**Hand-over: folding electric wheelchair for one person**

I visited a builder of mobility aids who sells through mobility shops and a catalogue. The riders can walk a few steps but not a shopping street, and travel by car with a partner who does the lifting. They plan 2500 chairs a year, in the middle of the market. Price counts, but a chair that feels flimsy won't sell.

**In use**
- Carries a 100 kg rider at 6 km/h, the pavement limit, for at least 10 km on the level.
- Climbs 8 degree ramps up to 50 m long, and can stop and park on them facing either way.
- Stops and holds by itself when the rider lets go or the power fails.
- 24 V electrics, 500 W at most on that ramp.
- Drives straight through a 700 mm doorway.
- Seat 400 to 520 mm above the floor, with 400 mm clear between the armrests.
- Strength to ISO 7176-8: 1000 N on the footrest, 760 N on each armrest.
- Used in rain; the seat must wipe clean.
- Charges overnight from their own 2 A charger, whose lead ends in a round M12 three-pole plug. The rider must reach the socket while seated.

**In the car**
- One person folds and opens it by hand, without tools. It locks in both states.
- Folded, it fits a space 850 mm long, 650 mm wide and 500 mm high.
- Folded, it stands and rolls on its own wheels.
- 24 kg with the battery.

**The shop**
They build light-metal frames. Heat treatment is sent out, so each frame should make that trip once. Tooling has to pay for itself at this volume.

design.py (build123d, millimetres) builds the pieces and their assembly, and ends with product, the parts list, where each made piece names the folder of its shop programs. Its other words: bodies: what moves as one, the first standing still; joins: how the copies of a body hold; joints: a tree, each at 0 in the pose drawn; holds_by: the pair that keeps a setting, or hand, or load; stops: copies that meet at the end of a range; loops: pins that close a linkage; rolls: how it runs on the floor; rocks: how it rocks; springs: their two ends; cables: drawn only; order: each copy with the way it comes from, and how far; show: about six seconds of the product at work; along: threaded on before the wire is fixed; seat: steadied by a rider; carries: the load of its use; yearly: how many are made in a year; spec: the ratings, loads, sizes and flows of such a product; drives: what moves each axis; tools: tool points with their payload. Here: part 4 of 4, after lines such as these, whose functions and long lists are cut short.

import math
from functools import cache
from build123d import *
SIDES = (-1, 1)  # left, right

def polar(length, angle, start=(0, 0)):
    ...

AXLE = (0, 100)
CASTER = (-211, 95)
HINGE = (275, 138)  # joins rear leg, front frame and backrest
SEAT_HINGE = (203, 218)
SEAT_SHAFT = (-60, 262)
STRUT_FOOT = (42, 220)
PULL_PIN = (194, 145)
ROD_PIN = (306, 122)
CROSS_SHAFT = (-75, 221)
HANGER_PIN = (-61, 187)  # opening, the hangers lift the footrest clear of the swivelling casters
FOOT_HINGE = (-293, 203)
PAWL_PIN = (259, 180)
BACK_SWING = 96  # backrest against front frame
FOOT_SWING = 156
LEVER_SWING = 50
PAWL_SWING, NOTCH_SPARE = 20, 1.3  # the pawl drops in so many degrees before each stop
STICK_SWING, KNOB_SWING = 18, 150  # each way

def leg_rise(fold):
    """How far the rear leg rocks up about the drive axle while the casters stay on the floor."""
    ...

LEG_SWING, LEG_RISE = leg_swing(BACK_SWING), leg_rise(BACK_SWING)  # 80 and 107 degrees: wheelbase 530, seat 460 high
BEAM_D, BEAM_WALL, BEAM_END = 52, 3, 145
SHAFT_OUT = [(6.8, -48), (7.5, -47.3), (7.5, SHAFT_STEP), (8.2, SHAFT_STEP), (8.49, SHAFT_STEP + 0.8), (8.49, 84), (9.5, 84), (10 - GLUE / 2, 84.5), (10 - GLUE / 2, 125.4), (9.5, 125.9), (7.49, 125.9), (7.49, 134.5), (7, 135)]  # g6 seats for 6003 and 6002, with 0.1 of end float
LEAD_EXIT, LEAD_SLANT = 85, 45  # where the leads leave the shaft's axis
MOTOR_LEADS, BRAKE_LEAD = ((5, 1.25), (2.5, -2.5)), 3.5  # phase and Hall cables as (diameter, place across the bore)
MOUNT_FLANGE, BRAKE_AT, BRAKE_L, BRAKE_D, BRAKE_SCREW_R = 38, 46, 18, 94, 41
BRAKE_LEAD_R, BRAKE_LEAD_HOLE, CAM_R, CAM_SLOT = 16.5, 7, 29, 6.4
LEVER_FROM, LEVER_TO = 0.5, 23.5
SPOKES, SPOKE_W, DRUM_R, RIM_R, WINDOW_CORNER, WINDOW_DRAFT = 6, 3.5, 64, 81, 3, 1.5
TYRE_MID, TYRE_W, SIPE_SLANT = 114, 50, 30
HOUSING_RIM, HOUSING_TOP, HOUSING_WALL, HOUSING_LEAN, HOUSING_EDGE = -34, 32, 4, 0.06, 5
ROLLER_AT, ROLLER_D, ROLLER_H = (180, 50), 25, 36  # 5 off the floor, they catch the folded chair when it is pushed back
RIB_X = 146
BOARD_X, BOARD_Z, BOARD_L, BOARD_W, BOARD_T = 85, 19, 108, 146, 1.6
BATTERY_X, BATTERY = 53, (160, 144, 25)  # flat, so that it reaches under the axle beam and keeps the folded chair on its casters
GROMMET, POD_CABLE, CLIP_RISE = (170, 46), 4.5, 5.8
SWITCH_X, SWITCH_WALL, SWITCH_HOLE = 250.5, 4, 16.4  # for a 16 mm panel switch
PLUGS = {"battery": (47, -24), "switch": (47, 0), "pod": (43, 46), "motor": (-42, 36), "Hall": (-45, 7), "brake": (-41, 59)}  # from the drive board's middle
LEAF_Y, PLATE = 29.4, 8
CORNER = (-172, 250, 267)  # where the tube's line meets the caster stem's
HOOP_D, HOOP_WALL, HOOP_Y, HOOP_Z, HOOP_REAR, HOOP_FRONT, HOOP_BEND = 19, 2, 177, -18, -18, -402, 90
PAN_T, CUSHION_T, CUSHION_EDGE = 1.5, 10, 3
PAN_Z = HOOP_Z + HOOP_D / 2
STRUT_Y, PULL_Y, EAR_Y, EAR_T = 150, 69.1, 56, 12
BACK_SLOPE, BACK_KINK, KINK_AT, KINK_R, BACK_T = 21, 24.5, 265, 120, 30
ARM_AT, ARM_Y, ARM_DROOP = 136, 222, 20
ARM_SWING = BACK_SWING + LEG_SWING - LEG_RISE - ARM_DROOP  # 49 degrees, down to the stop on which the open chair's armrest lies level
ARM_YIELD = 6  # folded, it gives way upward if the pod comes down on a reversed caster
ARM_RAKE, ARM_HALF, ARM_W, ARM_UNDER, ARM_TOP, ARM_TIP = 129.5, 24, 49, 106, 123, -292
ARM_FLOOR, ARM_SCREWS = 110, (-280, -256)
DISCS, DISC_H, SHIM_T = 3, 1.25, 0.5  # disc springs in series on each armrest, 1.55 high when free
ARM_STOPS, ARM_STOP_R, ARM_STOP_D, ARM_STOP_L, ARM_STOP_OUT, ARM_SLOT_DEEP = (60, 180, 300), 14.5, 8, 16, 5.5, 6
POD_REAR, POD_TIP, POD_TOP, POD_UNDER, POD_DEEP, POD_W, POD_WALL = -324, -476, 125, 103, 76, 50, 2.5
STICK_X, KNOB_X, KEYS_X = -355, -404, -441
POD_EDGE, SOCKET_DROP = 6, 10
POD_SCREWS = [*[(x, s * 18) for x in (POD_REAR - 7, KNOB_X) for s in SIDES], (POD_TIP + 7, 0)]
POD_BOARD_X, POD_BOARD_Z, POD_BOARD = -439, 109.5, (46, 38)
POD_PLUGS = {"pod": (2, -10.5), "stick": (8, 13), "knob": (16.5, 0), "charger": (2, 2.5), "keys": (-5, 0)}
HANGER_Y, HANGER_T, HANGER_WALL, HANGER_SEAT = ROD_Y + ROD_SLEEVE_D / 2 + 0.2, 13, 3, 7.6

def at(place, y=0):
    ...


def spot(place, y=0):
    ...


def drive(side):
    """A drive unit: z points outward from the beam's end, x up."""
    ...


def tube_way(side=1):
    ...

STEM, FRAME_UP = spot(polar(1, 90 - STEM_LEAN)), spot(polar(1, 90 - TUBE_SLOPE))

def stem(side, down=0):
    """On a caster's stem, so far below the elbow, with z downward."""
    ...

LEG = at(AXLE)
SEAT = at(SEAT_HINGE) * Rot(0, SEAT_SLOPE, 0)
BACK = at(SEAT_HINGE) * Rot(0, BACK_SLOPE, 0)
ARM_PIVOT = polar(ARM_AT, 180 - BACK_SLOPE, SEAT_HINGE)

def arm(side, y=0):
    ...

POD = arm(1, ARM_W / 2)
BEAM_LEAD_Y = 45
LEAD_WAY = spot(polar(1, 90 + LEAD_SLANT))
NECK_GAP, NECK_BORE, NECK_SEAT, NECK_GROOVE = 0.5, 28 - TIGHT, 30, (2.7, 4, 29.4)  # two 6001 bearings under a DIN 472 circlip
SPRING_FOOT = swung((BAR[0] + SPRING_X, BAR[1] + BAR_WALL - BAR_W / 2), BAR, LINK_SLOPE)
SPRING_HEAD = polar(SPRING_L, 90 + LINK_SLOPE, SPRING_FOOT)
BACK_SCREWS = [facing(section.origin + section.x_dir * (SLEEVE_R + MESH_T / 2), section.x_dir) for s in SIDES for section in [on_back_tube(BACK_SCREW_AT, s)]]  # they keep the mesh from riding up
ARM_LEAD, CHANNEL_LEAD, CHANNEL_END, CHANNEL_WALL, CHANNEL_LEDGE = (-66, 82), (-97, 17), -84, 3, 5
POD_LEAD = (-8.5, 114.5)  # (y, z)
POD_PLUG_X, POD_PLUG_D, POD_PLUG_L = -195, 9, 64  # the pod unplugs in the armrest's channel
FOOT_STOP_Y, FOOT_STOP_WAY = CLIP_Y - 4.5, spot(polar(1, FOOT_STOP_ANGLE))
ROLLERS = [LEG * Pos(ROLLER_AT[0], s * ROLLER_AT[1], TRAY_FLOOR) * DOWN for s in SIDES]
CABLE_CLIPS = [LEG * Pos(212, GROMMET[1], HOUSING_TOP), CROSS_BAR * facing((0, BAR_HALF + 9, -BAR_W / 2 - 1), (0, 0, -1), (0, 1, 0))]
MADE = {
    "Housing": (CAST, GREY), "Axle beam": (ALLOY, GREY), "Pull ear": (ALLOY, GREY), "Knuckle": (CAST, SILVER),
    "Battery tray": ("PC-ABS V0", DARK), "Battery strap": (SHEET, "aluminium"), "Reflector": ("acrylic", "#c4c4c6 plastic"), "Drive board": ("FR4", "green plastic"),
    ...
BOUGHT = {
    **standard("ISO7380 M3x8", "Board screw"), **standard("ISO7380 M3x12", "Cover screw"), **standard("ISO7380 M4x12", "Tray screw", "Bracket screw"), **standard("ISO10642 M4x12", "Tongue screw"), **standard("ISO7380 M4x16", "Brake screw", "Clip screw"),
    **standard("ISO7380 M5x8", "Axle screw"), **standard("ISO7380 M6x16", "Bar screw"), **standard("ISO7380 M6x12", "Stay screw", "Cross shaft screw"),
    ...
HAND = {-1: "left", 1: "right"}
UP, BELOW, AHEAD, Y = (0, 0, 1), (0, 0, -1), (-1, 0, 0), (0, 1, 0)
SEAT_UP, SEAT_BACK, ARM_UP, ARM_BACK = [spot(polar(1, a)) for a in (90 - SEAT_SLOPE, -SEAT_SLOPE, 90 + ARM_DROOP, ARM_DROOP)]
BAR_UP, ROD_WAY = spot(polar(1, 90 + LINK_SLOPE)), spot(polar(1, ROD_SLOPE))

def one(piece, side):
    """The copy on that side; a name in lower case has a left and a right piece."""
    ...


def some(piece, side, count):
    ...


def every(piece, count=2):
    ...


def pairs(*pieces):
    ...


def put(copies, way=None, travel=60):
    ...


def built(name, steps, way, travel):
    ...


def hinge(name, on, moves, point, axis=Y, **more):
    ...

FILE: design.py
def side_bodies(s):
    own = lambda *pieces: [one(piece, s) for piece in pieces]
    return {f"{HAND[s]} {name}": copies for name, copies in {
        "wheel": own("Wheel shell", "Motor cover", "Magnet ring", "Hub cap", "Drive tyre", "Shaft seal", "Cover bearing outer", "Shell bearing outer", "Brake disc") + some("Cover screw", s, SPOKES),
        "brake lever": own("Brake lever", "Lever pin", "Brake cam"),
        "roller": own("Roller"),
        "fork": own("Fork", "Neck spacer", "Circlip", "Caster axle", "Wheel spacer") + [c for piece in ("Stem bearing outer", "Caster bearing inner", "Fork spacer", "Axle screw") for c in some(piece, s, 2)],
        "caster": own("Caster wheel", "Caster tyre") + some("Caster bearing outer", s, 2) + some("Caster cover", s, 2),
        "strut": own("Seat strut", "Strut head bush", "Strut foot bush"),
        "pull link": own("Pull link", "Pull head bush", "Pull foot bush"),
        "hanger": own("hanger"),
        "armrest": own("armrest", "arm inlay", "Arm pad", "Arm shim") + (["Arm plug-1", *every("Plug screw")] if s < 0 else [
            "Arm grommet-1", "Arm sleeve-1", "Pod bracket-1", "Pod shell-1", "Pod grommet-1", "Plug clip-1", "Pod plug-1", "Pod gasket-1", "Pod lid-1", "Joystick board-1", "Joystick base-1", "Joystick nut-1", "Speed pot-1", "Pot nut-1", "Keypad-1", "Charging socket-1", "Socket nut-1",
            *every("Tongue screw"), *every("Bracket screw"), *every("Lid screw", len(POD_SCREWS)), *every("Pod board screw")]),
    }.items()}


def side_joins(s):
    same = [("Pull ear", "Housing-1", "weld"), ("Barrel bush", "Knuckle-1", "press"), ("Stop pin", "Knuckle-1", "press"), ("Reflector", "Battery tray-1", "glue"),
            ("Lever pin", "Brake lever", "glue"), ("Lever pin", "Brake cam", "glue"), ("Stator", "Motor shaft", "glue"), ("Lead sleeve", "Motor shaft", "glue"),
            ("Shaft potting", "Motor shaft", "glue"), ("Mount potting", "Motor mount", "glue"), ("Magnet ring", "Wheel shell", "glue"), ("Hub cap", "Wheel shell", "glue"), ("Drive tyre", "Wheel shell", "glue"),
            ("Shaft seal", "Motor cover", "press"), ("Cover bearing outer", "Motor cover", "press"), ("Shell bearing outer", "Wheel shell", "press"),
            *[(piece, "Front tube-1", "weld") for piece in ("Elbow", "Strut collar", "Hinge leaf", "front lug", "Rear lug")],
            ("front lug", "Cross shaft-1", "glue"), ("Leaf bush", "Hinge leaf", "press"), ("Caster tyre", "Caster wheel", "glue"), ("grip arm", "Cross bar-1", "weld"), ("grip arm", "Grip bar-1", "weld"),
            ("facing", "rear link", "glue"), ("Arm boss", "Back tube-1", "weld"), ("seat eye", "Seat hoop-1", "weld"), ("Seat lug", "Seat hoop-1", "weld"),
            ("Seat rib", "Seat hoop-1", "weld"), ("Seat rib", "Seat pan-1", "weld"),
            ("Strut head bush", "Seat strut", "press"), ("Strut foot bush", "Seat strut", "press"), ("Pull head bush", "Pull link", "press"), ("Pull foot bush", "Pull link", "press"),
            ("arm inlay", "armrest", "glue"), ("Arm pad", "armrest", "glue"), ("Rod end pin", "Footrest tube-1", "press"), ("Foot stop pin", "Footrest tube-1", "press"), ("Foot bumper", "Footrest tube-1", "glue"),
            ("Rod sleeve", "Footrest tube-1", "glue"), ("Clip liner", "clip cap", "glue"), ("Elbow trim", "Elbow", "glue"), ("rear link", "Back tube-1", "glue")]
    twice = [("Stem bearing outer", "Fork", "press"), ("Caster bearing outer", "Caster wheel", "press"), ("Caster cover", "Caster wheel", "glue"), ("Eye bush", "seat eye", "press")]
    return [*[[one(a, s), b if b.endswith("-1") else one(b, s), how] for a, b, how in same], *[[copy, one(b, s), how] for a, b, how in twice for copy in some(a, s, 2)],
            *[[pin, one("Arm boss", s), "press"] for pin in some("Arm stop pin", s, len(ARM_STOPS))]]

OPEN = {"pawl": PAWL_SWING, "fold": BACK_SWING, "rock": LEG_RISE}


def side_joints(s):
    hand = HAND[s]
    return [
        hinge(f"{hand} drive", "rear leg", f"{hand} wheel", spot(AXLE, s * (BEAM_END + TYRE_MID))),
        hinge(f"{hand} brake release", "rear leg", f"{hand} brake lever", spot(AXLE, s * (BEAM_END + LEVER_TO / 2)), range=[0, LEVER_SWING], holds_by=[one("Brake cam", s), one("Brake", s)]),
        hinge(f"{hand} swivel", "front frame", f"{hand} fork", stem(s, NECK_SEAT / 2).position, STEM, after=OPEN),
        hinge(f"{hand} caster", f"{hand} fork", f"{hand} caster", spot(CASTER, s * CORNER[1])),
        hinge(f"{hand} roller", "rear leg", f"{hand} roller", (ROLLERS[s > 0] * Pos(0, 0, ROLLER_H - ROLLER_D / 2)).position),
        hinge(f"{hand} strut", "front frame", f"{hand} strut", spot(STRUT_FOOT, s * (STRUT_Y + PLATE / 2))),
        hinge(f"{hand} pull link", "rear leg", f"{hand} pull link", spot(PULL_PIN, s * (PULL_Y + PLATE / 2))),
        hinge(f"{hand} hanger", "front frame", f"{hand} hanger", spot(CROSS_SHAFT, s * (HANGER_Y + HANGER_T))),
        hinge(f"{hand} armrest", "backrest", f"{hand} armrest", spot(ARM_PIVOT, s * ARM_Y), (0, -1, 0), range=[-ARM_YIELD, ARM_SWING], after=OPEN, holds_by=[some("Disc spring", s, DISCS)[0], one("Arm shim", s)]),
    ]


def drive_steps(s):
    out, inward, hand = (0, s, 0), (0, -s, 0), HAND[s]
    races = lambda place: [one(f"{place} bearing outer", s), one(f"{place} bearing inner", s)]
    return [*built(f"{hand} drive unit", [
        put(one("Wheel shell", s)), put(races("Shell"), inward), put(one("Magnet ring", s), inward), put(one("Hub cap", s), out), put(one("Drive tyre", s), out),
        *built(f"{hand} stator", [put(one("Motor shaft", s)), put(one("Stator key", s), UP, 20), put(one("Stator", s), out), {"put": [one("Lead sleeve", s)], "in_place": "threaded"}], inward, 70),
        *built(f"{hand} cover", [put(one("Motor cover", s)), put(one("Shaft seal", s), out, 30), put(races("Cover"), out, 30)], inward, 145),
        put(some("Cover screw", s, SPOKES), inward, 20), put(one("Shaft O-ring", s), inward, 70),
        *built(f"{hand} brake", [
            put([one("Brake", s), one("Brake disc", s), one("Brake cam", s)]), put(one("Motor mount", s), inward, 20), put(some("Brake screw", s, 3), inward, 25),
            *built(f"{hand} lever", [put(one("Brake lever", s)), put(one("Lever pin", s), out, 20)], inward, 95)], inward, 125),
        put(one("Shaft washer", s), inward, 20), put(one("Shaft nut", s), inward, 20),
        {"put": [one("Shaft potting", s), one("Mount potting", s)], "in_place": "poured"}, put(one("Mount seal", s), inward, 50),
    ], out, 60), *[put(copy, way, 25) for piece in ("Mount washer", "Mount screw") for copy, way in zip(some(piece, s, 2), (UP, AHEAD))]]


def caster_steps(s):
    out, hand = (0, s, 0), HAND[s]
    races = lambda place, k: [some(f"{place} bearing {race}", s, 2)[k] for race in ("outer", "inner")]
    return [
        *built(f"{hand} fork", [put(one("Fork", s)), put(races("Stem", 1), STEM), put([one("Neck spacer", s), one("Stem spacer", s)], STEM), put(races("Stem", 0), STEM),
                                put([one("Circlip", s), one("Stem washer", s)], STEM, 20)], out, 80),
        put(one("Stem screw", s), -STEM, 70),
        *built(f"{hand} caster", [put(one("Caster wheel", s)), put(one("Caster tyre", s), Y), put(races("Caster", 0), (0, -1, 0), 20), put(one("Wheel spacer", s), Y), put(races("Caster", 1), Y, 20),
                                  *[put(copy, (0, w, 0), 15) for piece in ("Caster cover", "Fork spacer") for copy, w in zip(some(piece, s, 2), SIDES)]], AHEAD, 200),
        put(one("Caster axle", s), out, 90), *[put(screw, (0, w, 0), 20) for screw, w in zip(some("Axle screw", s, 2), SIDES)],
    ]


def from_sides(piece, travel=40, way=1):
    return [put(one(piece, s), (0, way * s, 0), travel) for s in SIDES]


def link_steps(link, bushes, flange, way):
    return [step for s in SIDES for step in built(f"{HAND[s]} {link.lower()}", [put(one(link, s)), put([one(f"{bushes} head bush", s), one(f"{bushes} foot bush", s)], (0, flange * s, 0), 15)], way, 300)]


def arm_steps(s, tip):
    return built(f"{HAND[s]} armrest", [put(one("armrest", s)), *tip, put(every("Tongue screw" if s > 0 else "Plug screw"), -ARM_UP, 20), put(one("Arm pad", s), ARM_UP, 25)], (0, s, 0), 30)


POD_STEPS = [
    put("Pod shell-1"), put("Pod grommet-1", ARM_BACK, 10), put("Pod bracket-1", ARM_BACK, 20), {"put": every("Bracket screw"), "path": [-ARM_BACK * 18, ARM_UP * 40]}, put("Charging socket-1", ARM_UP, 40), put("Socket nut-1", -ARM_UP, 15),
    put("Joystick board-1", ARM_UP, 30), put(every("Pod board screw"), ARM_UP, 25), put("Pod gasket-1", ARM_UP, 10),
    *built("pod lid", [put("Pod lid-1"), put(["Joystick base-1", "Joystick-1"], ARM_UP, 40), put("Joystick nut-1", -ARM_UP, 35), put("Speed pot-1", -ARM_UP, 20), put("Pot nut-1", ARM_UP, 15),
                       put("Speed knob-1", ARM_UP, 25), put("Keypad-1", ARM_UP, 20)], ARM_UP, 45),
    put(every("Lid screw", len(POD_SCREWS)), -ARM_UP, 55),
]
ORDER = [
    put("Housing-1"), put("Axle beam-1", Y, 260), put(every("Pull ear"), UP, 20),
    put("Knuckle-1", (1, 0, 1), 40), put(every("Sealing washer", 4), BELOW, 90), put(every("Knuckle screw", 4), BELOW, 90), *from_sides("Barrel bush", 20), put(["Grommet-1", "Cable clip-1"], UP, 20),
    put("Drive board-1", BELOW, 70), put(every("Board screw", 4), BELOW, 70), *drive_steps(-1), *drive_steps(1),
    *built("battery tray", [put("Battery tray-1"), put("Main switch-1", (1, 0, 0), 40), {"put": ["Switch nut-1"], "path": [[-32, 0, 0], [0, 0, 40]]},
                            put("Tray seal-1", UP, 30), put("Battery-1", UP), put("Battery strap-1", UP, 20), put(every("Strap screw"), UP, 25),
                            put([*every("Roller fork"), *every("Roller")], BELOW, 20), put(every("Roller screw", 8), BELOW, 25)], BELOW, 40),
    put(every("Tray washer", 4), BELOW, 40), put(every("Tray screw", 4), BELOW, 40), *from_sides("Reflector", 10),
    *built("front frame", [put("Front tube-1"), *[put(one(piece, s), -tube_way(s), travel) for piece, travel in (("Strut collar", 200), ("Elbow", 30)) for s in SIDES],
                           put(pairs("Rear lug", "Hinge leaf"), -FRAME_UP, 30), *from_sides("front lug", 20, -1), *from_sides("Leaf bush", 15), *[put(one("Elbow trim", s), tube_way(s) - STEM, 20) for s in SIDES],
                           put(every("Stay"), BELOW), put("Cross shaft-1", Y, 500), *from_sides("Stay screw", 25), *[{"put": [one("hanger", s)], "path": [(0, s * 15, 0), (0, 0, -60)]} for s in SIDES],
                           *from_sides("Cross shaft washer", 40), *from_sides("Cross shaft screw", 45)], UP, 200),
    *from_sides("Stop pin", 30), *link_steps("Pull link", "Pull", -1, (-1, 0, 0.55)), *from_sides("Pull pivot", 30),
    *built("grip frame", [put("Cross bar-1"), put("Left grip arm-1", (0, -1, 0), 130), put("Grip bar-1", Y, 20), put("Right grip arm-1", Y, 130)], UP, 120),
    put("Hinge pin-1", Y, 130), *from_sides("Hinge screw", 25), put("Pawl spring-1", BAR_UP, 40),
    {**put("Pawl-1", BAR_UP, 50), "turn": {"at": spot(PAWL_PIN), "axis": (0, -1, 0), "angle": PAWL_SWING - 1}}, put("Pawl pin-1", Y, 120),
    *from_sides("rear link", 40), put([*every("Bar screw"), "Cable clip-2"], -BAR_UP, 25), *from_sides("facing", 20), *from_sides("Facing screw", 20, -1),
    *link_steps("Seat strut", "Strut", 1, UP), *from_sides("Strut pivot", 60), *from_sides("Strut washer", 15, -1), *from_sides("Strut nut", 15, -1),
    *built("seat", [put("Seat hoop-1"), put(pairs("seat eye"), SEAT_BACK, 20), *from_sides("Seat lug", 20, -1), put(every("Seat rib"), SEAT_UP, 30), put("Seat pan-1", SEAT_UP, 30),
                    *[put(copy, (0, w, 0), 25) for s in SIDES for copy, w in zip(some("Eye bush", s, 2), SIDES)], put(["Cushion-1", "Rear pad-1", "Front pad-1"], SEAT_UP, 30)], (-1, 0, 0.35), 420),
    put(["Middle spacer-1", *every("Side spacer")], AHEAD, 40), put("Seat shaft-1", Y, 450), *from_sides("Seat shaft screw", 25),
    *built("backrest", [put("Back tube-1"), *from_sides("Arm boss", 20), {"put": ["Back mesh-1"], "in_place": "wound"},
                        *[put(copy, (BACK * place).z_axis.direction, 20) for copy, place in zip(every("Back screw"), BACK_SCREWS)], {"put": ["Backrest-1"], "in_place": "poured"},
                        *[put(some("Arm stop pin", s, len(ARM_STOPS)), (0, s, 0), 20) for s in SIDES]], spot(polar(1, 180 - BACK_SLOPE)), 60),
    put(every("Seat shim"), SEAT_BACK, 30), *from_sides("Seat pivot", 80, -1),
    *built("footrest", [put("Footrest tube-1"), put(every("Rod sleeve"), -ROD_WAY, 410), put(every("Foot stop pin"), FOOT_STOP_WAY, 30), *from_sides("Foot bumper", 30),
                        put("Footplate-1", UP, 40), put(every("Clip liner"), BELOW, 20), put(pairs("clip cap"), BELOW, 30), put(every("Clip screw", 4), BELOW, 30)], ROD_WAY, 520),
    put(every("Rod end"), -ROD_WAY, 45), *from_sides("Rod end pin", 30, -1), *from_sides("Rod pivot", 45, -1),
    *from_sides("Hanger pivot", 45), *from_sides("Hanger washer", 15, -1), *from_sides("Hanger nut", 15, -1),
    *caster_steps(-1), *caster_steps(1),
    *arm_steps(-1, [put("Arm plug-1", -ARM_BACK)]), *arm_steps(1, [put("Arm grommet-1", (0, -1, 0), 15), put("Arm sleeve-1", ARM_UP, 25), *built("pod", POD_STEPS, -ARM_BACK, 60), put("Plug clip-1", ARM_UP, 20), put("Pod plug-1", ARM_UP, 20)]),
    *from_sides("Arm shim", 30), *[put(disc, (0, s, 0), 30) for s in SIDES for disc in some("Disc spring", s, DISCS)], *from_sides("Arm pivot", 45), *from_sides("arm inlay", 40),
]


def run(body, place, *points):
    """Points of a cable, each with its way, on a body."""
    return [[body, (place * Pos(*point)).position, (place * Pos(*way)).position - place.position] for point, way in points]


def cable(d, *parts):
    return {"d": d, "finish": "black rubber", "through": [point for part in parts for point in part]}


def board_plug(name, side=1, beside=0):
    """Where a cable ends under the drive board."""
    x, y = PLUGS[name]
    return (BOARD_X + x, side * y + beside, BOARD_Z - BOARD_T), UP


def pod_plug(name, way=(-1, 0, -0.6)):
    x, y = POD_PLUGS[name]
    return (POD_BOARD_X + x, y, POD_BOARD_Z + 1 + BOARD_T), way


def drive_cables(s):
    inward, back = (0, 0, -1), (1, 0, 0)
    (phase_d, phase_y), (hall_d, hall_y) = MOTOR_LEADS
    in_shaft = lambda y: run("rear leg", drive(s), ((-29, y, 104), (1, 0, 0)), *[(Vector(0, y, LEAD_EXIT) + LEAD_WAY * out, -LEAD_WAY) for out in (20, 6.5)],
                             ((0, y, LEAD_EXIT - 6.5), inward), ((0, y, SHAFT_OUT[0][1]), inward), ((0, y, -85), inward))
    return [
        cable(phase_d, in_shaft(s * phase_y), run("rear leg", LEG, ((22, s * (BEAM_LEAD_Y - 1), 0), back), board_plug("motor", s))),
        cable(hall_d, in_shaft(s * hall_y), run("rear leg", LEG, ((22, s * (BEAM_LEAD_Y - 6), -2), back), ((38, s * 22, -6), (0.3, -s, 0)), board_plug("Hall", s))),
        cable(BRAKE_LEAD, run("rear leg", drive(s), ((-BRAKE_LEAD_R, 0, BRAKE_AT), inward), ((-BRAKE_LEAD_R, 0, SHAFT_OUT[0][1]), inward), ((-12, 0, -78), inward)),
              run("rear leg", LEG, ((24, s * (BEAM_LEAD_Y + 4), -6), back), board_plug("brake", s))),
    ]


# Rails: the battery gives 24 V, 40 A through the 30 A fuse and the main relay of the drive board to two three-phase bridges and two brake outputs (0.8 A each).
# The board caps the total at 500 W; downhill it holds the speed to 4 km/h and brakes at 0.5 m/s2.
# A motor (1.1 N m/A, 0.85 ohm) gives its rated 7 N m at 160 rpm (6 km/h) from 6.4 A and 23.8 V, with 34 W of heat. The 13 N m of a 10 degree ramp (11.8 A, 80 rpm at most under the cap)
# last two minutes. At standstill the cap leaves both motors 18 N m each (16.4 A); the peak of 25 N m (23 A, 450 W of heat) is open to one motor at a time,
# barely turning, for some seconds: its thermistor cuts the current back.
# The main switch (3 A) feeds the relay's coil and the 12 V, 5 V and 3.3 V regulators. The relay holds only while the processor and the pod's ON key both allow it:
# key or switch cuts the drives and lets the brakes fall in. Braking charges the pack; over 29.4 V the bridges short the windings instead and the chair slows.
# Each motor has a cable for its three phases and one for its Hall sensors and thermistor, each brake one for its coil and its release switch.
# The pod's cable carries 12 V, ground, the serial pair, the relay's enable line, and the charger's 2 A through a fuse and a diode, which leaves the socket dead.
# Stick, speed knob, keypad with its battery gauge, and charging socket go to the joystick board, which makes its own 5 V.
IN_CLIP = (0, 0, CLIP_RISE), (1, 0, 0)
CABLES = [
    *drive_cables(-1), *drive_cables(1),
    *[cable(3.5, run("rear leg", LEG, ((BATTERY_X + BATTERY[0] / 2, y, -44), (1, 0, 0)), ((190, y, -46), (1, 0, 0)), ((208, y, -28), UP), ((190, y, -10), AHEAD), ((RIB_X + 4, y, -10), AHEAD),
                     board_plug("battery", beside=pole)))  # with these loops the tray lies beside the housing while it is plugged in
      for pole in (-3.6, 3.6) for y in [PLUGS["battery"][1] + pole]],
    *[cable(2, run("rear leg", LEG, ((SWITCH_X - 33, y, HOUSING_RIM), AHEAD), ((160, y, -48), AHEAD), ((148, y, -37), UP), ((160, y, -26), (1, 0, 0)), ((190, y, -24), (1, 0, 0)),
                   ((200, y, -14), UP), ((190, y, -4), AHEAD), ((RIB_X, y, -4), AHEAD), board_plug("switch", beside=0.3 * y))) for y in (-4, 4)],
    cable(POD_CABLE,  # it crosses the main hinge in a loop of 210 between two clips that are 166 apart on the open chair
          run("rear leg", LEG, (board_plug("pod")[0], BELOW), ((RIB_X + 3, GROMMET[1], -3), (1, 0, 0)), ((*GROMMET, 20), UP), ((*GROMMET, HOUSING_TOP + 2), UP), ((185, GROMMET[1], 47), (1, 0, 0))),
          run("rear leg", CABLE_CLIPS[0], IN_CLIP), run("rear leg", at(HINGE), ((-42, 60, 0), (1, 1, 0)), ((-10, 78, -6), (1, 0.4, -0.2)), ((16, 104, -10), (0, 1, 0))),
          run("backrest", at(HINGE), ((-8, 132, 0), (-1, 0.35, 0.4)), ((-39, 141, 12), (-1, 0.5, 0.4))), run("backrest", CABLE_CLIPS[1], IN_CLIP),
          run("backrest", Location(), ((213, 188, 160), (-0.8, 1, 0.4)), ((194, 196, 177), (-0.6, 0.1, 1)), ((181, 197, 199), (-1, 0.1, 1)), ((160, 199, 210), (-1, 0.1, 0.4)), ((100, 206, 234), (-1, 0.1, 0.38))),
          run("right armrest", arm(1), ((-34, -4, 8), (-0.3, 0.1, 1)), ((-54, -7, 60), (-0.5, 0, 1)), ((ARM_LEAD[0], 2, ARM_LEAD[1]), (-0.4, 1, 0.4)), ((-84, 13, 93), (-1, 0.1, 0.5)),
              ((*CHANNEL_LEAD, ARM_UNDER), (-0.8, 0, 1)), ((-122, 16, 116), AHEAD)), run("right armrest", POD, ((POD_PLUG_X + POD_PLUG_L / 2, 0, ARM_FLOOR + CLIP_RISE), AHEAD))),
    cable(POD_CABLE, run("right armrest", POD, ((POD_PLUG_X - POD_PLUG_L / 2, 0, ARM_FLOOR + CLIP_RISE), AHEAD), ((ARM_SCREWS[1] + 8, *POD_LEAD), AHEAD), ((POD_REAR - 6, *POD_LEAD), AHEAD), ((STICK_X, -19, 112.5), AHEAD),
                         ((KNOB_X + 6, -8, 110), AHEAD), ((KNOB_X - 17, -8.5, 117.5), (-1, -0.1, 0.1)), pod_plug("pod"))),
    cable(3, run("right armrest", POD, ((STICK_X, 0, POD_TOP - 28), BELOW), ((STICK_X - 19, 4, 96), UP), ((KNOB_X + 10, 8.5, 110), AHEAD), ((KNOB_X - 16, 9, 118), AHEAD), pod_plug("stick"))),
    cable(1.5, run("right armrest", POD, ((KNOB_X - 8.5, 0, 120), AHEAD), pod_plug("knob", BELOW))),
    cable(2, run("right armrest", POD, ((KNOB_X, 0, POD_UNDER - SOCKET_DROP + POD_WALL + 9), UP), ((KNOB_X - 8, 3, 112.5), (-1, 0.3, 0.5)), ((KNOB_X - 20, 4, 118), AHEAD), pod_plug("charger"))),
    cable(0.5, run("right armrest", POD, ((KEYS_X, 0, POD_TOP), BELOW), pod_plug("keys", BELOW))),
]

product = {
    "name": "Folding smart electric wheelchair",
    "yearly": 2500,
    "pieces": {**{name: {"folder": name.lower().replace(" ", "_"), "material": material, "finish": finish} for name, (material, finish) in MADE.items()}, **BOUGHT},
    "bodies": {
        "rear leg": ["Housing-1"],
        "front frame": ["Front tube-1", "Cross shaft-1", *every("Stem bearing inner", 4), *pairs(
            "Elbow", "Elbow trim", "Strut collar", "Hinge leaf", "Leaf bush", "front lug", "Rear lug", "Stay", "Stay screw", "Cross shaft washer", "Cross shaft screw", "Stem screw", "Stem washer", "Stem spacer",
            "Strut pivot", "Strut washer", "Strut nut")],
        "backrest": ["Cross bar-1", "Grip bar-1", "Hinge pin-1", "Pawl pin-1", "Pawl spring-1", "Back tube-1", "Back mesh-1", "Backrest-1", *every("Arm stop pin", 2 * len(ARM_STOPS)), *every("Disc spring", 2 * DISCS), "Cable clip-2", *pairs(
            "grip arm", "rear link", "facing", "Facing screw", "Hinge screw", "Bar screw", "Back screw", "Arm boss", "Seat pivot", "Seat shim", "Rod pivot", "Arm pivot")],
        "pawl": ["Pawl-1"],
        "seat": ["Seat hoop-1", "Seat pan-1", "Cushion-1", "Rear pad-1", "Front pad-1", "Seat shaft-1", "Middle spacer-1", *every("Eye bush", 4), *pairs("seat eye", "Seat lug", "Seat rib", "Seat shaft screw", "Side spacer")],
        "footrest": ["Footrest tube-1", *pairs("Rod sleeve", "Rod end", "Rod end pin", "Hanger pivot", "Hanger washer", "Hanger nut", "Foot stop pin", "Foot bumper")],
        "footplate": ["Footplate-1", *pairs("clip cap", "Clip liner"), *every("Clip screw", 4)],
        **side_bodies(-1), **side_bodies(1),
        "stick": ["Joystick-1"],
        "knob": ["Speed knob-1"],
    },
    "joins": [  # welds are TIG; screws into metal have thread locker; bushes, seals and spring pins are over size as sold and drawn as fitted
        ["Axle beam-1", "Housing-1", "weld"], ["Seat pan-1", "Seat hoop-1", "weld"], ["Pawl pin-1", "Left grip arm-1", "press"], ["Keypad-1", "Pod lid-1", "glue"], ["Arm sleeve-1", "Right armrest-1", "glue"],
        ["Tray seal-1", "Battery tray-1", "glue"], ["Cable clip-1", "Housing-1", "glue"], ["Cable clip-2", "Right rear link-1", "glue"], ["Plug clip-1", "Right armrest-1", "glue"], ["Pod plug-1", "Plug clip-1", "snap"],
        ["Backrest-1", "Back tube-1", "overmould"], ["Backrest-1", "Back mesh-1", "overmould"],
        *[[pad, "Seat pan-1", "glue"] for pad in ("Cushion-1", "Rear pad-1", "Front pad-1")], *side_joins(-1), *side_joins(1),
    ],
    "joints": [
        hinge("leg", "rear leg", "front frame", spot(HINGE)),
        hinge("fold", "front frame", "backrest", spot(HINGE), range=[0, BACK_SWING], after={"pawl": PAWL_SWING}, holds_by="hand"),  # swung by hand between its ends, where the pawl locks it to the knuckle
        hinge("pawl", "backrest", "pawl", spot(PAWL_PIN), (0, -1, 0), range=[0, PAWL_SWING]),
        hinge("seat", "backrest", "seat", spot(SEAT_HINGE)),
        hinge("footrest", "backrest", "footrest", spot(ROD_PIN)),
        hinge("footplate", "footrest", "footplate", spot(FOOT_HINGE), (0, -1, 0), range=[0, FOOT_SWING], holds_by=["Clip liner-1", "Footrest tube-1"]),
        *side_joints(-1), *side_joints(1),
        {"name": "stick", "type": "ball", "on": "right armrest", "moves": "stick", "at": (POD * Pos(STICK_X, 0, POD_TOP - 2)).position, "axis": ARM_UP,
         "range": [-STICK_SWING, STICK_SWING], "holds_by": ["Joystick-1", "Joystick base-1"]},  # a gimbal, which doesn't turn, and which its own spring centres
        hinge("speed", "right armrest", "knob", (POD * Pos(KNOB_X, 0, POD_TOP)).position, ARM_UP, range=[-KNOB_SWING, KNOB_SWING], holds_by=["Speed knob-1", "Speed pot-1"]),
    ],
    "loops": [{"between": [f"{HAND[s]} {link}", body], "at": spot(pin, s * y), "axis": Y} for s in SIDES
              for link, body, pin, y in (("strut", "seat", SEAT_SHAFT, STRUT_Y + PLATE / 2), ("pull link", "seat", SEAT_SHAFT, PULL_Y + PLATE / 2), ("hanger", "footrest", HANGER_PIN, HANGER_Y + HANGER_T / 2))],
    "stops": [
        {"joint": "fold", "at": 0, "between": ["Cross bar-1", "Hinge leaf-1"]}, {"joint": "fold", "at": BACK_SWING, "between": ["Hinge leaf-1", "Stop pin-1"]},
        {"joint": "footplate", "at": 0, "between": ["Left clip cap-1", "Foot stop pin-1"]}, {"joint": "footplate", "at": FOOT_SWING, "between": ["Footplate-1", "Foot stop pin-1"]},
        *[{"joint": f"{HAND[s]} armrest", "at": end, "between": [one("armrest", s), some("Arm stop pin", s, len(ARM_STOPS))[0]]} for s in SIDES for end in (-ARM_YIELD, ARM_SWING)],
        *[{"joint": f"{HAND[s]} brake release", "at": end, "between": [one("Lever pin", s), one("Motor mount", s)]} for s in SIDES for end in (0, LEVER_SWING)],
        {"joint": "pawl", "at": 0, "between": ["Pawl-1", "Knuckle-1"]}, {"joint": "pawl", "at": PAWL_SWING, "between": ["Pawl-1", "Cross bar-1"]},
    ],
    "springs": [{"copy": "Pawl spring-1", "from": ["backrest", spot(SPRING_FOOT)], "to": ["pawl", spot(SPRING_HEAD)]}],
    "drives": [{"joint": f"{HAND[s]} drive", "by": [one("Stator", s), one("Magnet ring", s)], "rated": 7, "peak": 25, "speed": 960, "brake": True} for s in SIDES],
    "rolls": {"along": AHEAD, "wheels": [[f"{HAND[s]} {joint}", one(tread, s)] for joint, tread in (("drive", "Drive tyre"), ("caster", "Caster tyre")) for s in SIDES]},
    "rocks": {"axis": (0, -1, 0), "centre": spot(AXLE), "range": [0, LEG_RISE]},  # no free rocking: only as the chair opens does the rear leg roll up on the braked drive tyres
    "cables": CABLES,
    "order": ORDER,
    "carries": [{"on": ["Seat pan-1"], "newtons": 1000}],
    "tools": [{"on": "Seat pan-1", "at": (SEAT * Pos((HOOP_REAR + HOOP_FRONT) / 2, 0, PAN_Z + PAN_T)).position, "payload_kg": 100}],  # the rider, who sits only on the open chair
    "spec": {"grams": 24000, "volts": 24, "watts": 500,
             "loads": [{"on": "Footplate-1", "newtons": 1000, "way": UP}, *[{"on": pad, "newtons": 760, "way": -ARM_UP} for pad in every("Arm pad")]]},  # ISO 7176-8, on the tread and the pads of the open chair
    "show": [
        {"move": {"pawl": PAWL_SWING}, "seconds": 0.3},
        *[{"move": {"fold": fold, "rock": leg_rise(fold)}, "seconds": 0.1, "steady": True} for fold in range(4, BACK_SWING + 1, 4)],
        {"move": {"pawl": 0, "left armrest": ARM_SWING, "right armrest": ARM_SWING, "footplate": FOOT_SWING}, "seconds": 1},
        {"move": {"stick.tilt": STICK_SWING}, "seconds": 0.3},
        {"move": {"roll": 600}, "seconds": 1.4},
        {"move": {"stick.tilt": -STICK_SWING, "roll": 450, "left swivel": 180, "right swivel": -180}, "seconds": 0.7},
        {"move": {"roll": 200}, "seconds": 0.7},
    ],
}
